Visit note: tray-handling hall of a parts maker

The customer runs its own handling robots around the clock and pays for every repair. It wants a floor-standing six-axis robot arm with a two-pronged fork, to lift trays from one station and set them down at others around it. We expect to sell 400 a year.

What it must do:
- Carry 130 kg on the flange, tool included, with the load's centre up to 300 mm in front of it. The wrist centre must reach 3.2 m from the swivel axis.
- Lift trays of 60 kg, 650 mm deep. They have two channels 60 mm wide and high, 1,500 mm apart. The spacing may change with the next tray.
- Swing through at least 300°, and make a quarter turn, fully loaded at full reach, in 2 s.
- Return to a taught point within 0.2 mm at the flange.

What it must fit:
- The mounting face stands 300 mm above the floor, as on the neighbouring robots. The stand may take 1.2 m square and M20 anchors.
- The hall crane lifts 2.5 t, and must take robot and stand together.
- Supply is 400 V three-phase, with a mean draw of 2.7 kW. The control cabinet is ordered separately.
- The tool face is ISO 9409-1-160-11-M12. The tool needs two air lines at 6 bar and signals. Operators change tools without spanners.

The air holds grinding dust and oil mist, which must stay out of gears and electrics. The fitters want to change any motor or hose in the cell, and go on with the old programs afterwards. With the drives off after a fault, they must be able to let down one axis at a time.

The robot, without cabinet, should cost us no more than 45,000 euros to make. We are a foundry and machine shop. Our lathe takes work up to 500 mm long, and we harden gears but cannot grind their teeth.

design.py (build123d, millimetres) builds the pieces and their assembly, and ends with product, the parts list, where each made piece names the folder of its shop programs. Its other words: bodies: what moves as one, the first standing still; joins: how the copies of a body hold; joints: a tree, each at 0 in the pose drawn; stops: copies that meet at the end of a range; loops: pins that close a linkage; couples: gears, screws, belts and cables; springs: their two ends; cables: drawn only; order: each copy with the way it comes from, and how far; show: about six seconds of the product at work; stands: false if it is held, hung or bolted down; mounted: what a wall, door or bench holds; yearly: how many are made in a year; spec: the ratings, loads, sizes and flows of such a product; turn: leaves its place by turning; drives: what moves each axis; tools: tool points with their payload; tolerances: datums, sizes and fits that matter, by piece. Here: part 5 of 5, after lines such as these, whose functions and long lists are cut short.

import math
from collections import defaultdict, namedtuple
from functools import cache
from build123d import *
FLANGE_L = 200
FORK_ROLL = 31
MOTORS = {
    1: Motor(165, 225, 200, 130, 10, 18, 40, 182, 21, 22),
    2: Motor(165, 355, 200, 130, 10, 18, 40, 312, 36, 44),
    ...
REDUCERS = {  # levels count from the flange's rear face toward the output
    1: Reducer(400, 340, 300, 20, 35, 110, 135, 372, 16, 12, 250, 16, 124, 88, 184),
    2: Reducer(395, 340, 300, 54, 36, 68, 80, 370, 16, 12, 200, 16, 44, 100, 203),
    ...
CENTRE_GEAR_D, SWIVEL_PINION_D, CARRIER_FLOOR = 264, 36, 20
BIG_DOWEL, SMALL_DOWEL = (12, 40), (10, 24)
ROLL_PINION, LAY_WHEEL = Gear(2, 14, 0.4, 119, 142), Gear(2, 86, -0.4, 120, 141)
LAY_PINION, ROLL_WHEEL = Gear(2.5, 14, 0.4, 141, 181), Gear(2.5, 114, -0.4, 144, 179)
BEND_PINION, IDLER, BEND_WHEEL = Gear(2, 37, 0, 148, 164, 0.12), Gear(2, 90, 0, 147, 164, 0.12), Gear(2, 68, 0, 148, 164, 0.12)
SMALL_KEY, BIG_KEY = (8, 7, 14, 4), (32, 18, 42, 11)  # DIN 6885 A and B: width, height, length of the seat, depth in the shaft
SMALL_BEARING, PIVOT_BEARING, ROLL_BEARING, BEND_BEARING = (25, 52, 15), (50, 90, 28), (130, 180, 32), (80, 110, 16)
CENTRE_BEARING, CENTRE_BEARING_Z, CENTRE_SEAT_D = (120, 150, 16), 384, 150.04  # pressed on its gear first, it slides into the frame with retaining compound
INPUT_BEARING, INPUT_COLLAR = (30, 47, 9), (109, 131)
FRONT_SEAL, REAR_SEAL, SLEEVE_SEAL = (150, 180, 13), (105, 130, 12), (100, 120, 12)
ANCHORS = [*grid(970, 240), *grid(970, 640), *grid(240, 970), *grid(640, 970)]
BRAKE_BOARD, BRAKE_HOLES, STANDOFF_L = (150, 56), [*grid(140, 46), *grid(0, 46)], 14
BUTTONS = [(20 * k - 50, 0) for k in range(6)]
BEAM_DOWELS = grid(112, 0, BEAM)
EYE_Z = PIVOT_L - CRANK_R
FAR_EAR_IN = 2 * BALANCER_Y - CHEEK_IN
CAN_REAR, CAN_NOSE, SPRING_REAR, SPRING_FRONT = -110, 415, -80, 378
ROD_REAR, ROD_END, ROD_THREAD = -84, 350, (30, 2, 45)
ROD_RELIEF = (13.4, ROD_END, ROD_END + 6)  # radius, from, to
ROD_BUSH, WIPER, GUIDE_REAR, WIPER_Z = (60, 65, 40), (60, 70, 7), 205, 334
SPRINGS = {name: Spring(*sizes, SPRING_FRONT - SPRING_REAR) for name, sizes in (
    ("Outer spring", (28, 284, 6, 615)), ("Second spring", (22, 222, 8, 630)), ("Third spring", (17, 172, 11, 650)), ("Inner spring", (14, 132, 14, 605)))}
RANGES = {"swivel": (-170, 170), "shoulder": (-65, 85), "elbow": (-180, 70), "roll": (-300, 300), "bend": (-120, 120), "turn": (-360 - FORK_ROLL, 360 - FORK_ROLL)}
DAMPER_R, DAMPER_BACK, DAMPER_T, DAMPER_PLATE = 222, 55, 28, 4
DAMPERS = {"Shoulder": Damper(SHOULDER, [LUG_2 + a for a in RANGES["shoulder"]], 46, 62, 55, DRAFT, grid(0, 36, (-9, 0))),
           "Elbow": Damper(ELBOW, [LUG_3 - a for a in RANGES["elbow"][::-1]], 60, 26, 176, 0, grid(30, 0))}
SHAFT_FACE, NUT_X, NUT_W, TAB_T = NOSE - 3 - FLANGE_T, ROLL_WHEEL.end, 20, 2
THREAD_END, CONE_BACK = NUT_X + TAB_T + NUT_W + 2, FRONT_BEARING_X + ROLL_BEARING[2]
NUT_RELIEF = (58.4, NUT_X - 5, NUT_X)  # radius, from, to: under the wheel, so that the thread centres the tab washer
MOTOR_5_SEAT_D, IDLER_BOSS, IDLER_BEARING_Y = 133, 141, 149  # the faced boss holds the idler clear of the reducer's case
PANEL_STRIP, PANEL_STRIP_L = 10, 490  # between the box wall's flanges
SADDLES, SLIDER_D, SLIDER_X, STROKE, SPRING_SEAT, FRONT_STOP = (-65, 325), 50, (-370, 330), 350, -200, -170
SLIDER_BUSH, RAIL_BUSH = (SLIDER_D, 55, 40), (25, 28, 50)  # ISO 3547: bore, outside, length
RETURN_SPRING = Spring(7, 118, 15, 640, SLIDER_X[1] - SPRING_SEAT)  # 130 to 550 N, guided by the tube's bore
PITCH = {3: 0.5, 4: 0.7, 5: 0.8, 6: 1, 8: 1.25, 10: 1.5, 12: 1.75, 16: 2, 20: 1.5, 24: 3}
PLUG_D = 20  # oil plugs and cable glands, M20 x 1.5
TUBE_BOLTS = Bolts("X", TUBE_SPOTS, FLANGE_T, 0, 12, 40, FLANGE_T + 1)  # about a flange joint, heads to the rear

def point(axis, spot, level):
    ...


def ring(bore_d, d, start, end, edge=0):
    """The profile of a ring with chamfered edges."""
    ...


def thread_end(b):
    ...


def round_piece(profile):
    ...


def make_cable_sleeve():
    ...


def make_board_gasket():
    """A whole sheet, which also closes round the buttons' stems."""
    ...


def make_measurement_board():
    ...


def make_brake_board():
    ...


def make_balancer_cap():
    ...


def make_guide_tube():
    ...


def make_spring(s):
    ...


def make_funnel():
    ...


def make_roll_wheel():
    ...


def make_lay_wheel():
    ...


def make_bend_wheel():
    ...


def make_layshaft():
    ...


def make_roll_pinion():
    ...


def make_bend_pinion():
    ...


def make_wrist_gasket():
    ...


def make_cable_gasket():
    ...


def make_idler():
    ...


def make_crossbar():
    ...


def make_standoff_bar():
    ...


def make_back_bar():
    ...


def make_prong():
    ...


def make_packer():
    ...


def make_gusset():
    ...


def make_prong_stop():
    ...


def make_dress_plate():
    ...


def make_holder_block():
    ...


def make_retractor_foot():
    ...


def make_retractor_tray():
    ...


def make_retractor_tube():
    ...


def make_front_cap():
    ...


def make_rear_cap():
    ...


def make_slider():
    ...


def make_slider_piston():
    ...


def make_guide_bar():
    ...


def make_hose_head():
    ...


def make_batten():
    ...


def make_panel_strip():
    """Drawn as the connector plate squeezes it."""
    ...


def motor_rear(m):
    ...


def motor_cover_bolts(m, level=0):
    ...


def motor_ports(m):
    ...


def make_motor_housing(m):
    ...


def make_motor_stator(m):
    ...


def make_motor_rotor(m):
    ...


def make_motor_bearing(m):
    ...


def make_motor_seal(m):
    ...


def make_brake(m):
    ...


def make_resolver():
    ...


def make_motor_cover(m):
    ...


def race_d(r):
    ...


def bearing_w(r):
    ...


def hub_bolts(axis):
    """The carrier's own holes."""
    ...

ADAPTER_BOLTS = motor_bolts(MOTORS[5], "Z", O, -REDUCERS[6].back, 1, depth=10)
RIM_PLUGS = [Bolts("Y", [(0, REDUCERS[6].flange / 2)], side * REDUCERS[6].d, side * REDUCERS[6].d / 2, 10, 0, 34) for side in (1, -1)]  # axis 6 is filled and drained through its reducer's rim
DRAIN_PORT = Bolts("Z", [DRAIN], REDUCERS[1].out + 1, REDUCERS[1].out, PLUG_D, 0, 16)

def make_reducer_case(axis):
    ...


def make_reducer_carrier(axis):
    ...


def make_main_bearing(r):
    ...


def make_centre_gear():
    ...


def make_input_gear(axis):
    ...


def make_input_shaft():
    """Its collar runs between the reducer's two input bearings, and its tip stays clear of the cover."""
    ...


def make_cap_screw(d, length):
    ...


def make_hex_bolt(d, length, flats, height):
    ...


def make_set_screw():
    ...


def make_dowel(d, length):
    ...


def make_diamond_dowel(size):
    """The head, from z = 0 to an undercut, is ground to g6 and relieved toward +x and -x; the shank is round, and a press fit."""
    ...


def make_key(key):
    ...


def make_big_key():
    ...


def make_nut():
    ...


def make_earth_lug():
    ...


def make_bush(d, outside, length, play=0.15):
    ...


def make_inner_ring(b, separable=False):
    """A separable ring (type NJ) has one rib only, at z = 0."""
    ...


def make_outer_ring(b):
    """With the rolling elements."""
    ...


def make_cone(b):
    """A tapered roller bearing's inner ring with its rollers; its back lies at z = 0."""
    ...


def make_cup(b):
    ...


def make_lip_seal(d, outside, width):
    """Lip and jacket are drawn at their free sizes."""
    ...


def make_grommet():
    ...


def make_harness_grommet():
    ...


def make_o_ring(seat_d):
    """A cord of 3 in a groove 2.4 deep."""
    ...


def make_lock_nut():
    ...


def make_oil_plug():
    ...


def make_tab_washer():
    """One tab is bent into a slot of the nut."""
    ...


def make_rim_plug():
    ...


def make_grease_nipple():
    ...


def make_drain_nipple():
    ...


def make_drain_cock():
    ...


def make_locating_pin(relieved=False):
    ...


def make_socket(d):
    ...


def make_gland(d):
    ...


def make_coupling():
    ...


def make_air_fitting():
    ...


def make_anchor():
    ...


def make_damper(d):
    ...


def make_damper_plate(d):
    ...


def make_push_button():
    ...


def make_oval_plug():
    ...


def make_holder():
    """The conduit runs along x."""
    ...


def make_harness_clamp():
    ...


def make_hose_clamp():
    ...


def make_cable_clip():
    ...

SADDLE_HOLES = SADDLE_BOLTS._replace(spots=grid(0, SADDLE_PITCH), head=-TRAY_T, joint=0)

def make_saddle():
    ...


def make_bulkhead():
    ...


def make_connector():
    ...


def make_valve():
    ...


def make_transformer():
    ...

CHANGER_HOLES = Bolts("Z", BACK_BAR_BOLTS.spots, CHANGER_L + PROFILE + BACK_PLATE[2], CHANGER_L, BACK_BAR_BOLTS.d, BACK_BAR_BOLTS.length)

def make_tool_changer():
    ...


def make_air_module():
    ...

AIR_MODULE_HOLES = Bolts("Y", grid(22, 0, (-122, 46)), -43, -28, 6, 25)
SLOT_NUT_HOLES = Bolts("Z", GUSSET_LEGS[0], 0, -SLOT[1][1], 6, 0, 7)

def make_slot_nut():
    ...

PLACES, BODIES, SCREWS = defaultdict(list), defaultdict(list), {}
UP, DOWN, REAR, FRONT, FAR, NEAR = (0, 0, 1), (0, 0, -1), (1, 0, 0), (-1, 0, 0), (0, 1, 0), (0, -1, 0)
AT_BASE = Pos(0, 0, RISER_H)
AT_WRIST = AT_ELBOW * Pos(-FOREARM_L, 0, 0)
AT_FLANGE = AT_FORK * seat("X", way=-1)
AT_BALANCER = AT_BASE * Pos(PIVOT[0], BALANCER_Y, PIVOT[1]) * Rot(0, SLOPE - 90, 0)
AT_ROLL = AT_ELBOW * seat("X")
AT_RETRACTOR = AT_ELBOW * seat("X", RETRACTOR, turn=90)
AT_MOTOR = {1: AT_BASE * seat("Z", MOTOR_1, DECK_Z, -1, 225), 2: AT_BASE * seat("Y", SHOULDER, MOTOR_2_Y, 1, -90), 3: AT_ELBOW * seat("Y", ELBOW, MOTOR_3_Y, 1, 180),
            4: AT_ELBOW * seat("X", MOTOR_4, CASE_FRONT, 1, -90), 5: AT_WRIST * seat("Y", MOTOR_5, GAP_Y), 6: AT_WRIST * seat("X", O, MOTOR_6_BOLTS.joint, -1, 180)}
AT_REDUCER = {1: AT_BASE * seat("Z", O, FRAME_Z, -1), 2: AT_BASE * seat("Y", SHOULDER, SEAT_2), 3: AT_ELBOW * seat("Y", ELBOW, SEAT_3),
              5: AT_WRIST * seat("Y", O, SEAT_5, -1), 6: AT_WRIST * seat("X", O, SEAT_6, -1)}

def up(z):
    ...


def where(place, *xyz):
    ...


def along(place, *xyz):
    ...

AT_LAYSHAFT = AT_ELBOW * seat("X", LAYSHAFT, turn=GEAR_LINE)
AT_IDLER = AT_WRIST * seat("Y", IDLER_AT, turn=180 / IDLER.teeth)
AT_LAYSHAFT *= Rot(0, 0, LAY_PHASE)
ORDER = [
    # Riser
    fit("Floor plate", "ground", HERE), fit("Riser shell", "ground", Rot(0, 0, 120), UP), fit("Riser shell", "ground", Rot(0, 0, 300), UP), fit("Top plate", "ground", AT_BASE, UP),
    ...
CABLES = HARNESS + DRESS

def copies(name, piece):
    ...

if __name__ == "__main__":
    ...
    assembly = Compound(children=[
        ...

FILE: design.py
        *copies("Roll wheel", make_roll_wheel()),  # Roll wheel
        *copies("Lay wheel", make_lay_wheel()),  # Lay wheel
        *copies("Layshaft", make_layshaft()),  # Layshaft
        *copies("Roll pinion", make_roll_pinion()),  # Roll pinion
        *copies("Bend wheel", make_bend_wheel()),  # Bend wheel
        *copies("Idler", make_idler()),  # Idler
        *copies("Bend pinion", make_bend_pinion()),  # Bend pinion
        *copies("Guide tube", make_guide_tube()),  # Guide tube
        *copies("Outer spring", make_spring(SPRINGS["Outer spring"])),  # Outer spring
        *copies("Second spring", make_spring(SPRINGS["Second spring"])),  # Second spring
        *copies("Third spring", make_spring(SPRINGS["Third spring"])),  # Third spring
        *copies("Inner spring", make_spring(SPRINGS["Inner spring"])),  # Inner spring
        *copies("Return spring", make_spring(RETURN_SPRING)),  # Return spring
        *copies("Crossbar", make_crossbar()),  # Crossbar
        *copies("Stand-off bar", make_standoff_bar()),  # Stand-off bar
        *copies("Back bar", make_back_bar()),  # Back bar
        *copies("Prong", make_prong()),  # Prong
        *copies("Packer", make_packer()),  # Packer
        *copies("Gusset", make_gusset()),  # Gusset
        *copies("Prong stop", make_prong_stop()),  # Prong stop
        *copies("Holder block", make_holder_block()),  # Holder block
        *copies("Slider", make_slider()),  # Slider
        *copies("Balancer cap", make_balancer_cap()),  # Balancer cap
        *copies("Dress plate", make_dress_plate()),  # Dress plate
        *copies("Retractor foot", make_retractor_foot()),  # Retractor foot
        *copies("Retractor tray", make_retractor_tray()),  # Retractor tray
        *copies("Hose head", make_hose_head()),  # Hose head
        *copies("Guide bar", make_guide_bar()),  # Guide bar
        *copies("Retractor tube", make_retractor_tube()),  # Retractor tube
        *copies("Front cap", make_front_cap()),  # Front cap
        *copies("Rear cap", make_rear_cap()),  # Rear cap
        *copies("Funnel", make_funnel()),  # Funnel
        *copies("Cable sleeve", make_cable_sleeve()),  # Cable sleeve
        *copies("Slider piston", make_slider_piston()),  # Slider piston
        *copies("Wrist gasket", make_wrist_gasket()),  # Wrist gasket
        *copies("Cable gasket", make_cable_gasket()),  # Cable gasket
        *copies("Board gasket", make_board_gasket()),  # Board gasket
        *copies("Batten", make_batten()),  # Batten
        *copies("Measurement board", make_measurement_board()),  # Measurement board
        *copies("Brake board", make_brake_board()),  # Brake board
        *copies("Motor 1 housing", make_motor_housing(MOTORS[1])),  # Motor 1 housing
        *copies("Motor 1 stator", make_motor_stator(MOTORS[1])),  # Motor 1 stator
        *copies("Motor 1 rotor", make_motor_rotor(MOTORS[1])),  # Motor 1 rotor
        *copies("Motor 1 bearing", make_motor_bearing(MOTORS[1])),  # Motor 1 bearing
        *copies("Motor 1 brake", make_brake(MOTORS[1])),  # Motor 1 brake
        *copies("Motor 1 resolver", make_resolver()),  # Motor 1 resolver
        *copies("Motor 1 seal", make_motor_seal(MOTORS[1])),  # Motor 1 seal
        *copies("Motor 2 housing", make_motor_housing(MOTORS[2])),  # Motor 2 housing
        *copies("Motor 2 stator", make_motor_stator(MOTORS[2])),  # Motor 2 stator
        *copies("Motor 2 rotor", make_motor_rotor(MOTORS[2])),  # Motor 2 rotor
        *copies("Motor 2 bearing", make_motor_bearing(MOTORS[2])),  # Motor 2 bearing
        *copies("Motor 2 brake", make_brake(MOTORS[2])),  # Motor 2 brake
        *copies("Motor 2 resolver", make_resolver()),  # Motor 2 resolver
        *copies("Motor 2 seal", make_motor_seal(MOTORS[2])),  # Motor 2 seal
        *copies("Motor 3 housing", make_motor_housing(MOTORS[3])),  # Motor 3 housing
        *copies("Motor 3 stator", make_motor_stator(MOTORS[3])),  # Motor 3 stator
        *copies("Motor 3 rotor", make_motor_rotor(MOTORS[3])),  # Motor 3 rotor
        *copies("Motor 3 bearing", make_motor_bearing(MOTORS[3])),  # Motor 3 bearing
        *copies("Motor 3 brake", make_brake(MOTORS[3])),  # Motor 3 brake
        *copies("Motor 3 resolver", make_resolver()),  # Motor 3 resolver
        *copies("Motor 3 seal", make_motor_seal(MOTORS[3])),  # Motor 3 seal
        *copies("Motor 4 housing", make_motor_housing(MOTORS[4])),  # Motor 4 housing
        *copies("Motor 4 stator", make_motor_stator(MOTORS[4])),  # Motor 4 stator
        *copies("Motor 4 rotor", make_motor_rotor(MOTORS[4])),  # Motor 4 rotor
        *copies("Motor 4 bearing", make_motor_bearing(MOTORS[4])),  # Motor 4 bearing
        *copies("Motor 4 brake", make_brake(MOTORS[4])),  # Motor 4 brake
        *copies("Motor 4 resolver", make_resolver()),  # Motor 4 resolver
        *copies("Motor 4 seal", make_motor_seal(MOTORS[4])),  # Motor 4 seal
        *copies("Motor 5 housing", make_motor_housing(MOTORS[5])),  # Motor 5 housing
        *copies("Motor 5 stator", make_motor_stator(MOTORS[5])),  # Motor 5 stator
        *copies("Motor 5 rotor", make_motor_rotor(MOTORS[5])),  # Motor 5 rotor
        *copies("Motor 5 bearing", make_motor_bearing(MOTORS[5])),  # Motor 5 bearing
        *copies("Motor 5 brake", make_brake(MOTORS[5])),  # Motor 5 brake
        *copies("Motor 5 resolver", make_resolver()),  # Motor 5 resolver
        *copies("Motor 5 seal", make_motor_seal(MOTORS[5])),  # Motor 5 seal
        *copies("Motor cover 165", make_motor_cover(MOTORS[1])),  # Motor cover 165
        *copies("Motor cover 130", make_motor_cover(MOTORS[4])),  # Motor cover 130
        *copies("Motor cover 100", make_motor_cover(MOTORS[5])),  # Motor cover 100
        *copies("Reducer 1 case", make_reducer_case(1)),  # Reducer 1 case
        *copies("Reducer 1 carrier", make_reducer_carrier(1)),  # Reducer 1 carrier
        *copies("Reducer 1 bearing", make_main_bearing(REDUCERS[1])),  # Reducer 1 bearing
        *copies("Reducer 1 seal", make_lip_seal(REDUCERS[1].carrier, race_d(REDUCERS[1]), 6)),  # Reducer 1 seal
        *copies("Input gear 1", make_input_gear(1)),  # Input gear 1
        *copies("Reducer 2 case", make_reducer_case(2)),  # Reducer 2 case
        *copies("Reducer 2 carrier", make_reducer_carrier(2)),  # Reducer 2 carrier
        *copies("Reducer 2 bearing", make_main_bearing(REDUCERS[2])),  # Reducer 2 bearing
        *copies("Reducer 2 seal", make_lip_seal(REDUCERS[2].carrier, race_d(REDUCERS[2]), 6)),  # Reducer 2 seal
        *copies("Input gear 2", make_input_gear(2)),  # Input gear 2
        *copies("Reducer 3 case", make_reducer_case(3)),  # Reducer 3 case
        *copies("Reducer 3 carrier", make_reducer_carrier(3)),  # Reducer 3 carrier
        *copies("Reducer 3 bearing", make_main_bearing(REDUCERS[3])),  # Reducer 3 bearing
        *copies("Reducer 3 seal", make_lip_seal(REDUCERS[3].carrier, race_d(REDUCERS[3]), 6)),  # Reducer 3 seal
        *copies("Input gear 3", make_input_gear(3)),  # Input gear 3
        *copies("Reducer 5 case", make_reducer_case(5)),  # Reducer 5 case
        *copies("Reducer 5 carrier", make_reducer_carrier(5)),  # Reducer 5 carrier
        *copies("Reducer 5 bearing", make_main_bearing(REDUCERS[5])),  # Reducer 5 bearing
        *copies("Reducer 5 seal", make_lip_seal(REDUCERS[5].carrier, race_d(REDUCERS[5]), 6)),  # Reducer 5 seal
        *copies("Input shaft 5", make_input_shaft()),  # Input shaft 5
        *copies("Input bearing 5", round_piece(ring(*INPUT_BEARING[:2], 0, INPUT_BEARING[2]))),  # Input bearing 5
        *copies("Reducer 6 case", make_reducer_case(6)),  # Reducer 6 case
        *copies("Reducer 6 carrier", make_reducer_carrier(6)),  # Reducer 6 carrier
        *copies("Reducer 6 bearing", make_main_bearing(REDUCERS[6])),  # Reducer 6 bearing
        *copies("Reducer 6 seal", make_lip_seal(REDUCERS[6].carrier, race_d(REDUCERS[6]), 6)),  # Reducer 6 seal
        *copies("Input gear 6", make_input_gear(6)),  # Input gear 6
        *copies("Centre gear", make_centre_gear()),  # Centre gear
        *copies("Centre bearing inner", make_inner_ring(CENTRE_BEARING)),  # Centre bearing inner
        *copies("Centre bearing outer", make_outer_ring(CENTRE_BEARING)),  # Centre bearing outer
        *copies("Pivot bearing inner", make_inner_ring(PIVOT_BEARING)),  # Pivot bearing inner
        *copies("Pivot bearing outer", make_outer_ring(PIVOT_BEARING)),  # Pivot bearing outer
        *copies("Roll bearing inner", make_cone(ROLL_BEARING)),  # Roll bearing inner
        *copies("Roll bearing outer", make_cup(ROLL_BEARING)),  # Roll bearing outer
        *copies("Lay bearing inner", make_inner_ring(SMALL_BEARING, True)),  # Lay bearing inner
        *copies("Lay bearing outer", make_outer_ring(SMALL_BEARING)),  # Lay bearing outer
        *copies("Idler bearing inner", make_inner_ring(SMALL_BEARING)),  # Idler bearing inner
        *copies("Idler bearing outer", make_outer_ring(SMALL_BEARING)),  # Idler bearing outer
        *copies("Bend bearing inner", make_inner_ring(BEND_BEARING)),  # Bend bearing inner
        *copies("Bend bearing outer", make_outer_ring(BEND_BEARING)),  # Bend bearing outer
        *copies("O-ring 80", make_o_ring(80)),  # O-ring 80
        *copies("O-ring 100", make_o_ring(100)),  # O-ring 100
        *copies("O-ring 110", make_o_ring(110)),  # O-ring 110
        *copies("O-ring 130", make_o_ring(130)),  # O-ring 130
        *copies("O-ring 150", make_o_ring(150)),  # O-ring 150
        *copies("O-ring 172", make_o_ring(172)),  # O-ring 172
        *copies("O-ring 276", make_o_ring(276)),  # O-ring 276
        *copies("O-ring 340", make_o_ring(340)),  # O-ring 340
        *copies("Front seal", make_lip_seal(*FRONT_SEAL)),  # Front seal
        *copies("Rear seal", make_lip_seal(*REAR_SEAL)),  # Rear seal
        *copies("Sleeve seal", make_lip_seal(*SLEEVE_SEAL)),  # Sleeve seal
        *copies("Rod wiper", make_lip_seal(*WIPER)),  # Rod wiper
        *copies("Rod bush", make_bush(*ROD_BUSH, 0.02)),  # Rod bush
        *copies("Small key", make_key(SMALL_KEY)),  # Small key
        *copies("Big key", make_big_key()),  # Big key
        *copies("Dowel 25", make_dowel(25, 60)),  # Dowel 25
        *copies("Dowel 12", make_dowel(*BIG_DOWEL)),  # Dowel 12
        *copies("Diamond dowel 10", make_diamond_dowel(SMALL_DOWEL)),  # Diamond dowel 10
        *copies("Diamond dowel 12", make_diamond_dowel(BIG_DOWEL)),  # Diamond dowel 12
        *copies("Round pin", make_locating_pin()),  # Round pin
        *copies("Diamond pin", make_locating_pin(True)),  # Diamond pin
        *copies("Base bolt", make_hex_bolt(24, 90, 36, 15)),  # Base bolt
        *copies("Base washer", round_piece(ring(25, 44, 0, 4))),  # Base washer
        *copies("Tab washer", make_tab_washer()),  # Tab washer
        *copies("Slider bush", make_bush(*SLIDER_BUSH)),  # Slider bush
        *copies("Rail bush", make_bush(*RAIL_BUSH)),  # Rail bush
        *copies("Standoff", round_piece(ring(3, 4.2, 0, STANDOFF_L))),  # Standoff
        *copies("Conduit holder", make_holder()),  # Conduit holder
        *copies("Power connector", make_connector()),  # Power connector
        *copies("Air valve", make_valve()),  # Air valve
        *copies("Nut", make_nut()),  # Nut
        *copies("Lock nut", make_lock_nut()),  # Lock nut
        *copies("Grommet", make_grommet()),  # Grommet
        *copies("Harness grommet", make_harness_grommet()),  # Harness grommet
        *copies("Panel strip", make_panel_strip()),  # Panel strip
        *copies("Harness clamp", make_harness_clamp()),  # Harness clamp
        *copies("Earth lug", make_earth_lug()),  # Earth lug
        *copies("Air fitting", make_air_fitting()),  # Air fitting
        *copies("Oil plug", make_oil_plug()),  # Oil plug
        *copies("Painted oil plug", make_oil_plug()),  # Painted oil plug
        *copies("Rim plug", make_rim_plug()),  # Rim plug
        *copies("Grease nipple", make_grease_nipple()),  # Grease nipple
        *copies("Drain nipple", make_drain_nipple()),  # Drain nipple
        *copies("Drain cock", make_drain_cock()),  # Drain cock
        *copies("Power socket", make_socket(32)),  # Power socket
        *copies("Socket", make_socket(20)),  # Socket
        *copies("Resolver socket", make_socket(12)),  # Resolver socket
        *copies("Power gland", make_gland(20)),  # Power gland
        *copies("Resolver gland", make_gland(12)),  # Resolver gland
        *copies("Wrist coupling", make_coupling()),  # Wrist coupling
        *copies("Anchor", make_anchor()),  # Anchor
        *copies("Shoulder damper", make_damper(DAMPERS["Shoulder"])),  # Shoulder damper
        *copies("Shoulder damper plate", make_damper_plate(DAMPERS["Shoulder"])),  # Shoulder damper plate
        *copies("Elbow damper", make_damper(DAMPERS["Elbow"])),  # Elbow damper
        *copies("Elbow damper plate", make_damper_plate(DAMPERS["Elbow"])),  # Elbow damper plate
        *copies("Push button", make_push_button()),  # Push button
        *copies("Oval plug", make_oval_plug()),  # Oval plug
        *copies("Hose clamp", make_hose_clamp()),  # Hose clamp
        *copies("Cable clip", make_cable_clip()),  # Cable clip
        *copies("Saddle", make_saddle()),  # Saddle
        *copies("Bulkhead", make_bulkhead()),  # Bulkhead
        *copies("Transformer", make_transformer()),  # Transformer
        *copies("Tool changer", make_tool_changer()),  # Tool changer
        *copies("Air module", make_air_module()),  # Air module
        *copies("Slot nut", make_slot_nut()),  # Slot nut
        *copies("Set screw", make_set_screw()),  # Set screw
        *copies("Screw M3x5", make_cap_screw(3, 5)),  # Screw M3x5
        *copies("Screw M3x8", make_cap_screw(3, 8)),  # Screw M3x8
        *copies("Screw M4x8", make_cap_screw(4, 8)),  # Screw M4x8
        *copies("Screw M4x10", make_cap_screw(4, 10)),  # Screw M4x10
        *copies("Screw M4x16", make_cap_screw(4, 16)),  # Screw M4x16
        *copies("Screw M5x12", make_cap_screw(5, 12)),  # Screw M5x12
        *copies("Screw M5x16", make_cap_screw(5, 16)),  # Screw M5x16
        *copies("Screw M6x12", make_cap_screw(6, 12)),  # Screw M6x12
        *copies("Painted screw M6x12", make_cap_screw(6, 12)),  # Painted screw M6x12
        *copies("Bright screw M6x12", make_cap_screw(6, 12)),  # Bright screw M6x12
        *copies("Screw M6x16", make_cap_screw(6, 16)),  # Screw M6x16
        *copies("Screw M6x20", make_cap_screw(6, 20)),  # Screw M6x20
        *copies("Screw M6x25", make_cap_screw(6, 25)),  # Screw M6x25
        *copies("Screw M6x100", make_cap_screw(6, 100)),  # Screw M6x100
        *copies("Painted screw M8x16", make_cap_screw(8, 16)),  # Painted screw M8x16

        *copies("Screw M8x20", make_cap_screw(8, 20)),  # Screw M8x20
        *copies("Screw M8x25", make_cap_screw(8, 25)),  # Screw M8x25
        *copies("Screw M8x30", make_cap_screw(8, 30)),  # Screw M8x30
        *copies("Screw M8x50", make_cap_screw(8, 50)),  # Screw M8x50
        *copies("Screw M8x70", make_cap_screw(8, 70)),  # Screw M8x70
        *copies("Screw M10x25", make_cap_screw(10, 25)),  # Screw M10x25
        *copies("Painted screw M10x30", make_cap_screw(10, 30)),  # Painted screw M10x30
        *copies("Screw M10x65", make_cap_screw(10, 65)),  # Screw M10x65
        *copies("Screw M10x70", make_cap_screw(10, 70)),  # Screw M10x70
        *copies("Screw M10x75", make_cap_screw(10, 75)),  # Screw M10x75
        *copies("Painted screw M12x30", make_cap_screw(12, 30)),  # Painted screw M12x30
        *copies("Screw M12x40", make_cap_screw(12, 40)),  # Screw M12x40
        *copies("Painted screw M12x40", make_cap_screw(12, 40)),  # Painted screw M12x40
        *copies("Screw M12x45", make_cap_screw(12, 45)),  # Screw M12x45
        *copies("Screw M12x50", make_cap_screw(12, 50)),  # Screw M12x50
        *copies("Screw M12x55", make_cap_screw(12, 55)),  # Screw M12x55
        *copies("Screw M16x60", make_cap_screw(16, 60)),  # Screw M16x60
        *copies("Screw M16x100", make_cap_screw(16, 100)),  # Screw M16x100
        *copies("Screw M16x130", make_cap_screw(16, 130)),  # Screw M16x130
    ])

ORANGE = "#d2591a paint"
MADE = [
    ("ductile iron", ORANGE, ["Base", "Frame", "Far ear", "Balancer housing", "Rod eye", "Lower arm", "Elbow housing", "Forearm tube", "Tilt housing"]),
    ("aluminium A356", ORANGE, ["Extender", "Wrist housing", "Gear cover", "Wrist gear cover", "Cable cover"]),
    ("mild steel S235", "#d67a1c paint", ["Floor plate", "Riser shell", "Top plate"]),
    ("mild steel S235", ORANGE, ["End plate", "Board cover"]),
    ("mild steel S235", "black paint", ["Shoulder bracket", "Far bracket", "Button guard", "Head plate"]),
    ("mild steel S235", "zinc steel", ["Box wall", "Box floor", "Box lid", "Connector plate", "Elbow bracket", "Hose rail", "Back plate"]),
    ("steel C45", "steel", ["Piston", "Wheel spacer", "Cone spacer", "Eccentric bush", "Idler spacer", "Piston bush"]),
    ("steel C45", "blackened steel", ["Cable sleeve"]),
    ("steel C45", "chrome", ["Piston rod", "Rod rail"]),
    ("alloy steel 42CrMo4", ORANGE, ["Stop pin"]),
    ("alloy steel 42CrMo4", "steel", ["Crank pin", "Roll shaft", "Trunnion", "Idler pin", "Tool flange"]),
    ("case-hardening steel 16MnCr5", "steel", ["Roll wheel", "Lay wheel", "Layshaft", "Roll pinion", "Bend wheel", "Idler", "Bend pinion"]),
    ("cast iron", "cast iron", ["Guide tube"]),
    ("spring steel", "blackened steel", ["Outer spring", "Second spring", "Third spring", "Inner spring", "Return spring"]),
    ("aluminium 6063-T6", "aluminium", ["Crossbar", "Stand-off bar", "Back bar", "Prong", "Packer"]),
    ("aluminium 6061-T6", "aluminium", ["Gusset", "Prong stop", "Holder block", "Slider"]),
    ("aluminium 6061-T6", ORANGE, ["Balancer cap"]),
    ("aluminium 6061-T6", "black paint", ["Dress plate", "Retractor foot", "Retractor tray", "Hose head", "Guide bar"]),
    ("aluminium 6061-T6", "#7f9694 paint", ["Retractor tube", "Front cap", "Rear cap"]),
    ("acetal (POM)", "#d8d6bc plastic", ["Funnel", "Slider piston"]),
    ("rubber NBR", "black rubber", ["Wrist gasket", "Cable gasket", "Board gasket"]),
    ("pine", "pine", ["Batten"]),
    ("FR4", "green plastic", ["Measurement board", "Brake board"]),
]


def bought(name, finish, grams=None, material=None, threads=(), **more):
    extras = {"grams": grams and round(grams), "material": material, "threads": list(threads)}
    return {"bought": name, "finish": finish, **{k: v for k, v in extras.items() if v}, **more}


def female(*groups, pitch=None):
    return [{"male": False, "d": b.d, "pitch": pitch or PITCH[b.d], "from": tuple(point(b.axis, s, b.joint)), "to": tuple(point(b.axis, s, thread_end(b)))} for b in groups for s in b.spots]


def male(d, pitch, length):
    return [{"male": True, "d": d, "pitch": pitch, "from": (0, 0, 0), "to": (0, 0, -length)}]


def motor_pieces(k, m):
    name, g = f"AC servo motor {m.frame} x {m.length}, {m.torque} Nm, 400 V, oil-tight, with 24 V brake, resolver and thermistor", 1000 * m.kg
    return {f"Motor {k} housing": bought(name, ORANGE, 0.22 * g, "aluminium", female(motor_cover_bolts(m, motor_rear(m))) + female(*motor_ports(m), pitch=1.5)), f"Motor {k} stator": bought(name, "copper", 0.4 * g),
            f"Motor {k} rotor": bought(name, "steel", 0.22 * g), f"Motor {k} bearing": bought(name, "steel", 4 * m.shaft), f"Motor {k} brake": bought(name, "blackened steel", 0.055 * m.frame**2),
            f"Motor {k} resolver": bought(name, "brass", 150), f"Motor {k} seal": bought(name, "black rubber", m.shaft / 4, "rubber FKM"),
            f"Motor cover {m.frame}": bought(f"end cover for servo frame {m.frame}", ORANGE, 3 * m.frame, "aluminium")}


def reducer_pieces(k, r):
    name, g = f"cycloidal reducer {r.d} across, {r.ratio}:1, with angular-contact main bearings", 1000 * r.kg
    return {f"Reducer {k} case": bought(name, ORANGE, 0.38 * g, "steel", (female(ADAPTER_BOLTS) + female(*RIM_PLUGS, pitch=1)) * (k == 6)),
            f"Reducer {k} carrier": bought(name, "steel", 0.54 * g, "steel", female(hub_bolts(k)) * (k != 5) + female(DRAIN_PORT) * (k == 1)),
            f"Reducer {k} bearing": bought(name, "chrome", 0.005 * (race_d(r)**2 - r.carrier**2) * bearing_w(r)), f"Reducer {k} seal": bought(name, "black rubber", r.d / 4, "rubber FKM"),
            "Input shaft 5" if k == 5 else f"Input gear {k}": bought(name, "steel", {1: 650, 2: 680, 3: 460, 5: 450, 6: 130}[k], "steel"),
            **{1: {"Centre gear": bought(name, "steel", 7000, "steel")}, 5: {"Input bearing 5": bought(name, "steel", 45)}}.get(k, {})}


BEARINGS = {"Pivot": ("sealed spherical roller bearing BS2-2210-2RS with grease groove, 50 x 90 x 28", 700), "Roll": ("tapered roller bearing 32926, 130 x 180 x 32", 2400), "Lay": ("cylindrical roller bearing NJ 205, 25 x 52 x 15", 140),
            "Centre": ("ball bearing 61824-2RS, 120 x 150 x 16", 650), "Idler": ("BEARING 6205", 130), "Bend": ("ball bearing 61916-2RS C3, 80 x 110 x 16", 400)}
PIECES = {
    **{name: {"folder": name.lower().replace(" ", "_").replace("-", ""), "material": material, "finish": finish} for material, finish, names in MADE for name in names},
    **{name: piece for k, m in MOTORS.items() for name, piece in motor_pieces(k, m).items()},
    **{name: piece for k, r in REDUCERS.items() for name, piece in reducer_pieces(k, r).items()},
    **{f"{kind} bearing {part}": bought(name, "steel", share * grams) for kind, (name, grams) in BEARINGS.items() for part, share in zip(("inner", "outer"), {"Roll": (0.7, 0.3), "Lay": (0.25, 0.75)}.get(kind, (0.35, 0.65)))},  # of separable bearings, a cone and an NJ outer ring carry the rollers
    **{name: bought(f"ORING {int(name.split()[1]) - 5}x3", "black rubber", material="rubber NBR") for name in PLACES if name.startswith("O-ring")},
    **{name: bought(f"ISO4762 {name.split()[2]}", ORANGE if name.startswith("Painted") else "zinc steel") for name in PLACES if " screw M" in name},
    **SCREWS,
    "Base bolt": bought("ISO4017 M24x90", "blackened steel"), "Base washer": bought("ISO7089 M24", "blackened steel"), "Set screw": bought("ISO4026 M8x12", "blackened steel"),
    "Dowel 25": bought("ISO2338 25x60", "steel"), "Dowel 12": bought("ISO2338 12x40", "steel"), "Standoff": bought(f"STANDOFF M3x{STANDOFF_L}", "zinc steel"),
    "Small key": bought("parallel key DIN 6885 A 8 x 7 x 14", "steel", 5, "steel"), "Big key": bought("parallel key DIN 6885 B 32 x 18 x 32", "steel", 145, "steel"),
    "Front seal": bought("radial shaft seal 150 x 180 x 13", "black rubber", 140, "rubber FKM"), "Rear seal": bought("radial shaft seal 105 x 130 x 12", "black rubber", 80, "rubber FKM"),
    "Sleeve seal": bought("radial shaft seal 100 x 120 x 12", "black rubber", 60, "rubber FKM"), "Rod wiper": bought("rod wiper 60 x 70 x 7", "black rubber", 15, "rubber NBR"),
    "Rod bush": bought("PTFE-lined plain bearing ISO 3547 60 x 65 x 40", "steel", 150, "steel"), "Grease nipple": bought("grease nipple DIN 71412 A M6", "zinc steel", 3, "steel", male(6, 1, 6)),
    "Round pin": bought("locating pin DIN 6321 B 16 x 22", "steel", 45, "steel"), "Diamond pin": bought("locating pin DIN 6321 C 16 x 22", "steel", 35, "steel"),
    "Diamond dowel 10": bought("diamond dowel pin 10 x 24, hardened, shank s6, lands g6", "steel", 13, "steel"), "Diamond dowel 12": bought("diamond dowel pin 12 x 40, hardened, shank s6, lands g6", "steel", 28, "steel"),
    "Tab washer": bought("tab lock washer MB 24", "steel", 105, "steel"),
    "Lock nut": bought("lock nut KM 24, M120 x 2", "steel", 1080, "steel", [{"male": False, "d": 120, "pitch": 2, "from": (0, 0, 0), "to": (0, 0, NUT_W)}]),
    **{name: bought("screw plug DIN 908 M20 x 1.5 with sealing ring", finish, 45, "steel", male(PLUG_D, 1.5, 14)) for name, finish in (("Oil plug", "blackened steel"), ("Painted oil plug", ORANGE))},
    "Rim plug": bought("taper screw plug DIN 906 M10 x 1", "blackened steel", 4, "steel", male(10, 1, 8)),
    "Drain nipple": bought("long hose nipple M20 x 1.5 x 12", "brass", 130, "brass", male(PLUG_D, 1.5, 12)), "Drain cock": bought("bulkhead drain cock M20 x 1.5 with hose barb 12", "brass", 150, "brass", male(PLUG_D, 1.5, 18)),
    "Air fitting": bought("push-in bulkhead fitting M20 x 1.5", "zinc steel", 45, "brass", male(PLUG_D, 1.5, 7)),
    "Socket": bought("keyed round connector, 25 A, socket M20 x 1.5 with its plug", "zinc steel", 60, "brass", male(PLUG_D, 1.5, 7)),
    "Power socket": bought("keyed power connector size 1.5, 70 A with two brake contacts, socket M32 x 1.5 with its plug", "zinc steel", 260, "brass", male(32, 1.5, 7)),
    "Resolver socket": bought("keyed and screened signal connector, 8 poles, socket M12 x 1.5 with its plug", "zinc steel", 25, "brass", male(12, 1.5, 7)),
    "Power gland": bought("flat cable gland M20 x 1.5", "zinc steel", 20, "brass", male(20, 1.5, 7)), "Resolver gland": bought("flat cable gland M12 x 1.5", "zinc steel", 8, "brass", male(12, 1.5, 7)),
    "Wrist coupling": bought("keyed in-line connector pair on a foot, with cable clamps, a 25 A power module and a screened signal module", "black plastic", 110, "PA6"),
    "Anchor": bought("concrete anchor M20 with washer and nut", "zinc steel", 350, "steel"),
    **{f"{joint} damper{part}": bought(f"polyurethane block buffer {d.width} x {d.height} x {DAMPER_T}, bonded to a steel plate", finish, share * d.width * d.height, material)
       for joint, d in DAMPERS.items() for part, finish, share, material in (("", "black plastic", 0.028, "TPU"), (" plate", "zinc steel", 0.03, "steel"))},
    "Panel strip": bought(f"self-adhesive cellular rubber strip 10 x 12, {PANEL_STRIP_L} long", "black rubber", 12, "rubber NBR"),
    "Grommet": bought("cable grommet 25 x 28", "black rubber", 5, "rubber NBR"), "Harness grommet": bought("split cable grommet with strain relief, 52 x 90", "black rubber", 110, "rubber NBR"),
    "Harness clamp": bought("split cable clamp 42 on a foot", "black plastic", 90, "PA6"), "Earth lug": bought("earth terminal, ring lug M6 for 6 mm2", "zinc steel", 2, "copper"),
    "Nut": bought("ISO7040 M6", "zinc steel"),
    "Slider bush": bought("polymer plain bearing 50 x 55 x 40", "black plastic", 24, "acetal (POM)"), "Rail bush": bought("polymer plain bearing 25 x 28 x 50", "black plastic", 9, "acetal (POM)"),
    "Push button": bought("tactile switch 12 x 12, 24 V 50 mA", "black plastic", 3), "Oval plug": bought("oval blanking plug 62 x 92", "black rubber", 45, "rubber NBR"),
    "Conduit holder": bought("conduit holder, nominal size 70", "black plastic", 380, "PA6"), "Hose clamp": bought("twin hose clamp block DIN 3015", "#3a4240 plastic", 180, "PA6"),
    "Cable clip": bought("cable clip 40", ORANGE, 60, "steel"), "Saddle": bought("pipe clamp 130 with toggle latch", "#8fa3a0 paint", 350, "steel", female(SADDLE_HOLES)),
    "Bulkhead": bought("bulkhead connector, 26 poles, with its plug", "#4a5250 paint", 260, "aluminium"), "Power connector": bought("modular heavy-duty connector size 24 B, contacts to 70 A, with hood", "#3a3d3c paint", 750, "aluminium"),
    "Air valve": bought("ball valve G1/2 on a foot", "zinc steel", 420, "brass"),
    "Transformer": bought("portable transformer", "black paint", 7000, "steel", prop=True),
    "Tool changer": bought("tool changer ISO 9409-1-160, both halves, with lock valve and a lock that springs keep shut without air", "#262b2a paint", 8500, "aluminium", female(CHANGER_HOLES, AIR_MODULE_HOLES)), "Air module": bought("air module for the tool changer", "#d8b030 paint", 150, "aluminium"),
    "Slot nut": bought("slot nut bar for slot 8, 5 x M6", "zinc steel", 120, "steel", female(SLOT_NUT_HOLES)),
}
PIECES["Piston rod"]["threads"] = [{"male": True, "d": ROD_THREAD[0], "pitch": ROD_THREAD[1], "from": (0, 0, ROD_END + ROD_THREAD[2]), "to": (0, 0, ROD_RELIEF[2])}]
PIECES["Roll shaft"]["threads"] = [{"male": True, "d": 120, "pitch": 2, "from": (0, 0, THREAD_END), "to": (0, 0, NUT_RELIEF[2])}, *female(TUBE_BOLTS._replace(axis="Z", head=SHAFT_FACE - 1, joint=SHAFT_FACE))]
PIECES["Rod eye"]["threads"] = [{"male": False, "d": ROD_THREAD[0], "pitch": ROD_THREAD[1], "from": (0, 0, ROD_END), "to": (0, 0, ROD_END + ROD_THREAD[2] + 5)}]


def hinge(name, on, moves, place, axis=None):
    joint = {"name": name, "type": "hinge", "on": on, "moves": moves, "at": where(place), "axis": list(axis or along(place, *UP))}
    return {**joint, "range": list(RANGES[name])} if name in RANGES else joint


def geared(follows, drive, ratio, follower, driver, unit=False):
    return {"follows": follows, "drive": drive, "ratio": ratio, "between": [f"{follower}-1", f"{driver}-1"], **({"unit": True} if unit else {})}


def coil(name, s, place, first, second):
    """From one end of the wire to the other."""
    return {"copy": f"{name}-1", "from": [first, where(place, 0, (s.outer - s.wire) / 2, 0)], "to": [second, where(place, 0, (s.outer - s.wire) / 2, s.fitted)]}


def drive(joint, axis, rated, peak, speed):
    return {"joint": joint, "by": [f"Motor {min(axis, 5)} {part}-{1 + (axis == 6)}" for part in ("stator", "rotor")], "rated": rated, "peak": peak, "speed": speed, "brake": True}


# Dowels (m6 in H7) and the self-clinching standoffs are drawn at their holes' sizes
PRESSED = [
    ("Round pin-1", "Top plate-1"), ("Diamond pin-1", "Top plate-1"), ("Dowel 25-1", "Frame-1"), ("Dowel 25-2", "Frame-1"), *((f"Standoff-{k}", "Board cover-1") for k in range(1, 7)),
    ("Dowel 12-1", "Elbow housing-1"), *((f"Diamond dowel 12-{k}", f"{name}-1") for k, name in enumerate(("Base", "Lower arm", "Elbow housing", "Lower arm"), 1)),
    *((f"Diamond dowel 10-{k}", f"{name}-1") for k, name in enumerate(("Roll shaft", "Forearm tube", "Extender", "Tilt housing", "Tilt housing", "Tool flange"), 1)),
    *((f"Input gear {k}-1", f"Motor {k} rotor-1") for k in (1, 2, 3)), ("Roll pinion-1", "Motor 4 rotor-1"), ("Bend pinion-1", "Motor 5 rotor-1"), ("Input gear 6-1", "Motor 5 rotor-2"),
    ("Pivot bearing outer-1", "Frame-1"), ("Pivot bearing outer-2", "Rod eye-1"),
    ("Pivot bearing outer-3", "Far ear-1"), ("Roll bearing outer-1", "Elbow housing-1"), ("Roll bearing outer-2", "Elbow housing-1"), ("Roll bearing inner-1", "Roll shaft-1"), ("Roll wheel-1", "Roll shaft-1"),
    ("Lay bearing outer-1", "Eccentric bush-1"), ("Lay bearing outer-2", "Eccentric bush-2"), ("Lay bearing inner-1", "Layshaft-1"), ("Lay bearing inner-2", "Layshaft-1"), ("Lay wheel-1", "Layshaft-1"),
    ("Bend bearing outer-1", "Wrist housing-1"), ("Bend bearing inner-1", "Trunnion-1"), ("Idler bearing outer-1", "Idler-1"),
    ("Sleeve seal-1", "Reducer 1 carrier-1"), ("Centre bearing inner-1", "Centre gear-1"), ("Front seal-1", "Elbow housing-1"), ("Rear seal-1", "Gear cover-1"), ("Oval plug-1", "Lower arm-1"), ("Grommet-1", "Frame-1"),
    ("Harness grommet-1", "Cable sleeve-1"), ("Harness grommet-2", "Box wall-1"), ("Slider bush-1", "Front cap-1"), ("Rail bush-1", "Guide bar-1"),
    ("Rod bush-1", "Guide tube-1"), ("Rod bush-2", "Guide tube-1"), ("Rod wiper-1", "Guide tube-1"),
]
# Slip fits with retaining compound, where a press would go through the rolling elements or a setting must be kept
BONDED = [("Centre bearing outer-1", "Frame-1"), ("Pivot bearing inner-2", "Crank pin-1"), *((f"Pivot bearing inner-{k}", "Balancer housing-1") for k in (1, 3)), ("Eccentric bush-1", "Elbow housing-1"), ("Eccentric bush-2", "Gear cover-1"),
          ("Bend wheel-1", "Input shaft 5-1")]

product = {
    "name": "Six-axis industrial robot, 130 kg at 3.2 m",
    "yearly": 400,
    "pieces": PIECES,
    "bodies": dict(BODIES),
    "joins": [
        # MAG fillet welds on the riser, TIG stitches on the box, whose seams then get sealant; putty fills the grommets of box wall and board pocket round their cables
        ["Riser shell-1", "Riser shell-2", "weld"], *([f"Riser shell-{k}", f"{name} plate-1", "weld"] for k in (1, 2) for name in ("Floor", "Top")), ["Box floor-1", "Box wall-1", "weld"], ["Box lid-1", "Box wall-1", "weld"],
        *([a, b, "press"] for a, b in PRESSED), *([a, b, "glue"] for a, b in BONDED), *([f"Push button-{k + 1}", "Brake board-1", "solder"] for k in range(len(BUTTONS))),
        *([f"{joint} damper-{k}", f"{joint} damper plate-{k}", "glue"] for joint in DAMPERS for k in (1, 2)),  # they are sold bonded
        ["Panel strip-1", "Box lid-1", "glue"], ["Panel strip-2", "Box floor-1", "glue"],  # self-adhesive
        ["Saddle-1", "Retractor tube-1", "clamp"], ["Saddle-2", "Retractor tube-1", "clamp"], ["Batten-1", "Box lid-1", "rests"],  # a strap also holds the batten down
    ],
    "joints": [
        # With the dress plate's tongue toward the forearm, the last degrees of "bend" need a quarter of a "turn" first
        hinge("swivel", "ground", "frame", AT_REDUCER[1], UP), hinge("shoulder", "frame", "lower arm", AT_REDUCER[2], NEAR), hinge("elbow", "lower arm", "elbow", AT_REDUCER[3], NEAR),
        hinge("roll", "elbow", "forearm", AT_ROLL, FRONT), hinge("bend", "forearm", "tilt", AT_WRIST, NEAR), hinge("turn", "tilt", "flange", AT_REDUCER[6], FRONT),
        hinge("balancer", "frame", "balancer", AT_BALANCER, NEAR),
        {"name": "rod", "type": "slide", "on": "balancer", "moves": "rod", "at": where(AT_BALANCER, 0, 0, 300), "axis": along(AT_BALANCER, *UP)},
        {"name": "retractor", "type": "slide", "on": "elbow", "moves": "slider", "at": where(AT_RETRACTOR), "axis": FRONT, "range": [0, STROKE]},
        hinge("centre gear", "frame", "centre gear", AT_BASE * up(CENTRE_BEARING_Z), UP), hinge("rotor 1", "frame", "rotor 1", AT_MOTOR[1], UP), hinge("rotor 2", "frame", "rotor 2", AT_MOTOR[2], NEAR),
        hinge("rotor 3", "elbow", "rotor 3", AT_MOTOR[3], NEAR), hinge("layshaft", "elbow", "layshaft", AT_LAYSHAFT * up(LAY_PINION.start), FRONT), hinge("rotor 4", "elbow", "rotor 4", AT_MOTOR[4], FRONT),
        hinge("input", "forearm", "input", AT_REDUCER[5], NEAR), hinge("idler", "forearm", "idler", AT_IDLER * up(IDLER_BEARING_Y), NEAR), hinge("rotor 5", "forearm", "rotor 5", AT_MOTOR[5], NEAR),
        hinge("rotor 6", "tilt", "rotor 6", AT_MOTOR[6], FRONT),
    ],
    "loops": [{"between": ["rod", "lower arm"], "at": where(AT_BALANCER, 0, 0, EYE_Z), "axis": FAR}],
    "stops": [{"joint": "retractor", "at": 0, "between": ["Slider piston-1", "Rear cap-1"]}, {"joint": "retractor", "at": STROKE, "between": ["Slider piston-1", "Front cap-1"]}],
    "couples": [
        geared("centre gear", "swivel", -REDUCERS[1].ratio * SWIVEL_PINION_D / CENTRE_GEAR_D, "Centre gear", "Reducer 1 carrier", True),
        geared("rotor 1", "centre gear", -CENTRE_GEAR_D / SWIVEL_PINION_D, "Input gear 1", "Centre gear", True),
        geared("rotor 2", "shoulder", REDUCERS[2].ratio, "Input gear 2", "Reducer 2 carrier", True), geared("rotor 3", "elbow", -REDUCERS[3].ratio, "Input gear 3", "Reducer 3 carrier", True),
        geared("layshaft", "roll", -ROLL_WHEEL.teeth / LAY_PINION.teeth, "Layshaft", "Roll wheel"), geared("rotor 4", "layshaft", -LAY_WHEEL.teeth / ROLL_PINION.teeth, "Roll pinion", "Lay wheel"),
        geared("input", "bend", REDUCERS[5].ratio, "Input shaft 5", "Reducer 5 carrier", True), geared("idler", "input", -BEND_WHEEL.teeth / IDLER.teeth, "Idler", "Bend wheel"),
        geared("rotor 5", "idler", -IDLER.teeth / BEND_PINION.teeth, "Bend pinion", "Idler"), geared("rotor 6", "turn", REDUCERS[6].ratio, "Input gear 6", "Reducer 6 carrier", True),
    ],
    "springs": [
        *(coil(name, s, AT_BALANCER * up(SPRING_REAR) * Rot(0, 0, 90 * k), "rod", "balancer") for k, (name, s) in enumerate(SPRINGS.items())),
        coil("Return spring", RETURN_SPRING, AT_RETRACTOR * up(SLIDER_X[1] - RETURN_SPRING.fitted), "elbow", "slider"),
    ],
    # The balancer takes 5.0 kN m off the shoulder at 45 degrees and 9.0 kN m at 85
    "drives": [drive("swivel", 1, 3100, 7800, 100), drive("shoulder", 2, 7000, 17500, 90), drive("elbow", 3, 4900, 12250, 90), drive("roll", 4, 1040, 2600, 170), drive("bend", 5, 1040, 2500, 120), drive("turn", 6, 560, 1500, 190)],
    "tools": [{"on": "Tool flange-1", "at": where(AT_FLANGE, 0, 0, FLANGE_L), "payload_kg": 130}],
    # Rails, all from the controller's cabinet, which holds their fuses, the six drives, the brake contactor and the two-channel stop chain of the guarded cell:
    #   motor power, 3 x 400 V: power connector 1 (70 A contacts for axes 1 to 3), then one cable to each motor's power socket; axis 6 by the wrist coupling and flying leads.
    #     Rated / peak current and core: axis 1 12 / 30 A, 2.5 mm2; axis 2 24 / 60 A, 6 mm2; axis 3 17 / 43 A, 4 mm2; axis 4 6 / 15 A, axes 5 and 6 5 / 12 A, 1 mm2
    #   earth: power connector 1 to the box's earth screw and on to the base's; a core in each power cable earths its motor and the link that carries it
    #   brakes, 24 V 6 A: power connector 1, board cable, brake board J1; outputs J2 to J7 go by the 3.5 mm cables to the power sockets' brake contacts; each button frees one brake through a transistor, if the cabinet's key switch allows it; with the drives off, the cabinet shorts the windings of all six motors
    #   measurement, 24 V 0.3 A and RS-485: signal socket 1, board cable, measurement board J1; J2 to J7 go by the 6 mm cables to the resolver sockets; without 24 V a lithium cell goes on counting turns
    #   thermistors: in series through the power cables and power connector 1 to the cabinet's stop chain
    #   tool, 24 V 2 A and signals: power connector 2 and signal sockets 2 and 3, lower conduit, retractor, upper conduit, tool changer; a branch ends at the elbow's bulkhead
    #   air, 6 bar: shop hose, the three valves, the three red hoses, tool changer; two lines serve the tool, the third the changer's lock
    "cables": CABLES,
    "order": ORDER,
    "show": [
        {"move": {"turn": -FORK_ROLL, "shoulder": 20, "elbow": 30, "bend": -50, "retractor": 120}, "seconds": 1.2}, {"move": {"shoulder": 45, "elbow": -5, "bend": -40}, "seconds": 1},
        {"move": {"shoulder": -10, "elbow": 0, "bend": 10, "swivel": 85, "retractor": 20}, "seconds": 1.4}, {"move": {"shoulder": 35, "elbow": 5, "bend": -40, "swivel": 170, "retractor": 100}, "seconds": 1.4},
        {"move": {"shoulder": -32, "elbow": -10, "roll": 90, "bend": 45, "turn": 60, "swivel": 80}, "seconds": 1.4},
        {"move": {"swivel": 0, "shoulder": 0, "elbow": 0, "roll": 0, "bend": 0, "turn": 0, "retractor": 0}, "seconds": 1.2},
    ],
    # Both dowels of the far ear are round, as they take the balancer's pull: each pair of holes is reamed in one set-up to a close position
    "tolerances": {name: {"features": [{"at": [x, FAR_EAR_IN + 15 * side, z], "size": "H7", "position": 0.02} for x, z in BEAM_DOWELS]} for name, side in (("Frame", -1), ("Far ear", 1))},
    "stands": False,
    "mounted": ["Floor plate-1", *(f"Anchor-{k + 1}" for k in range(len(ANCHORS)))],
    "spec": {"grams": 2205000, "volts": 400, "watts": 2700, "mates": [["Tool flange-1", "PCD 160"]]},
}
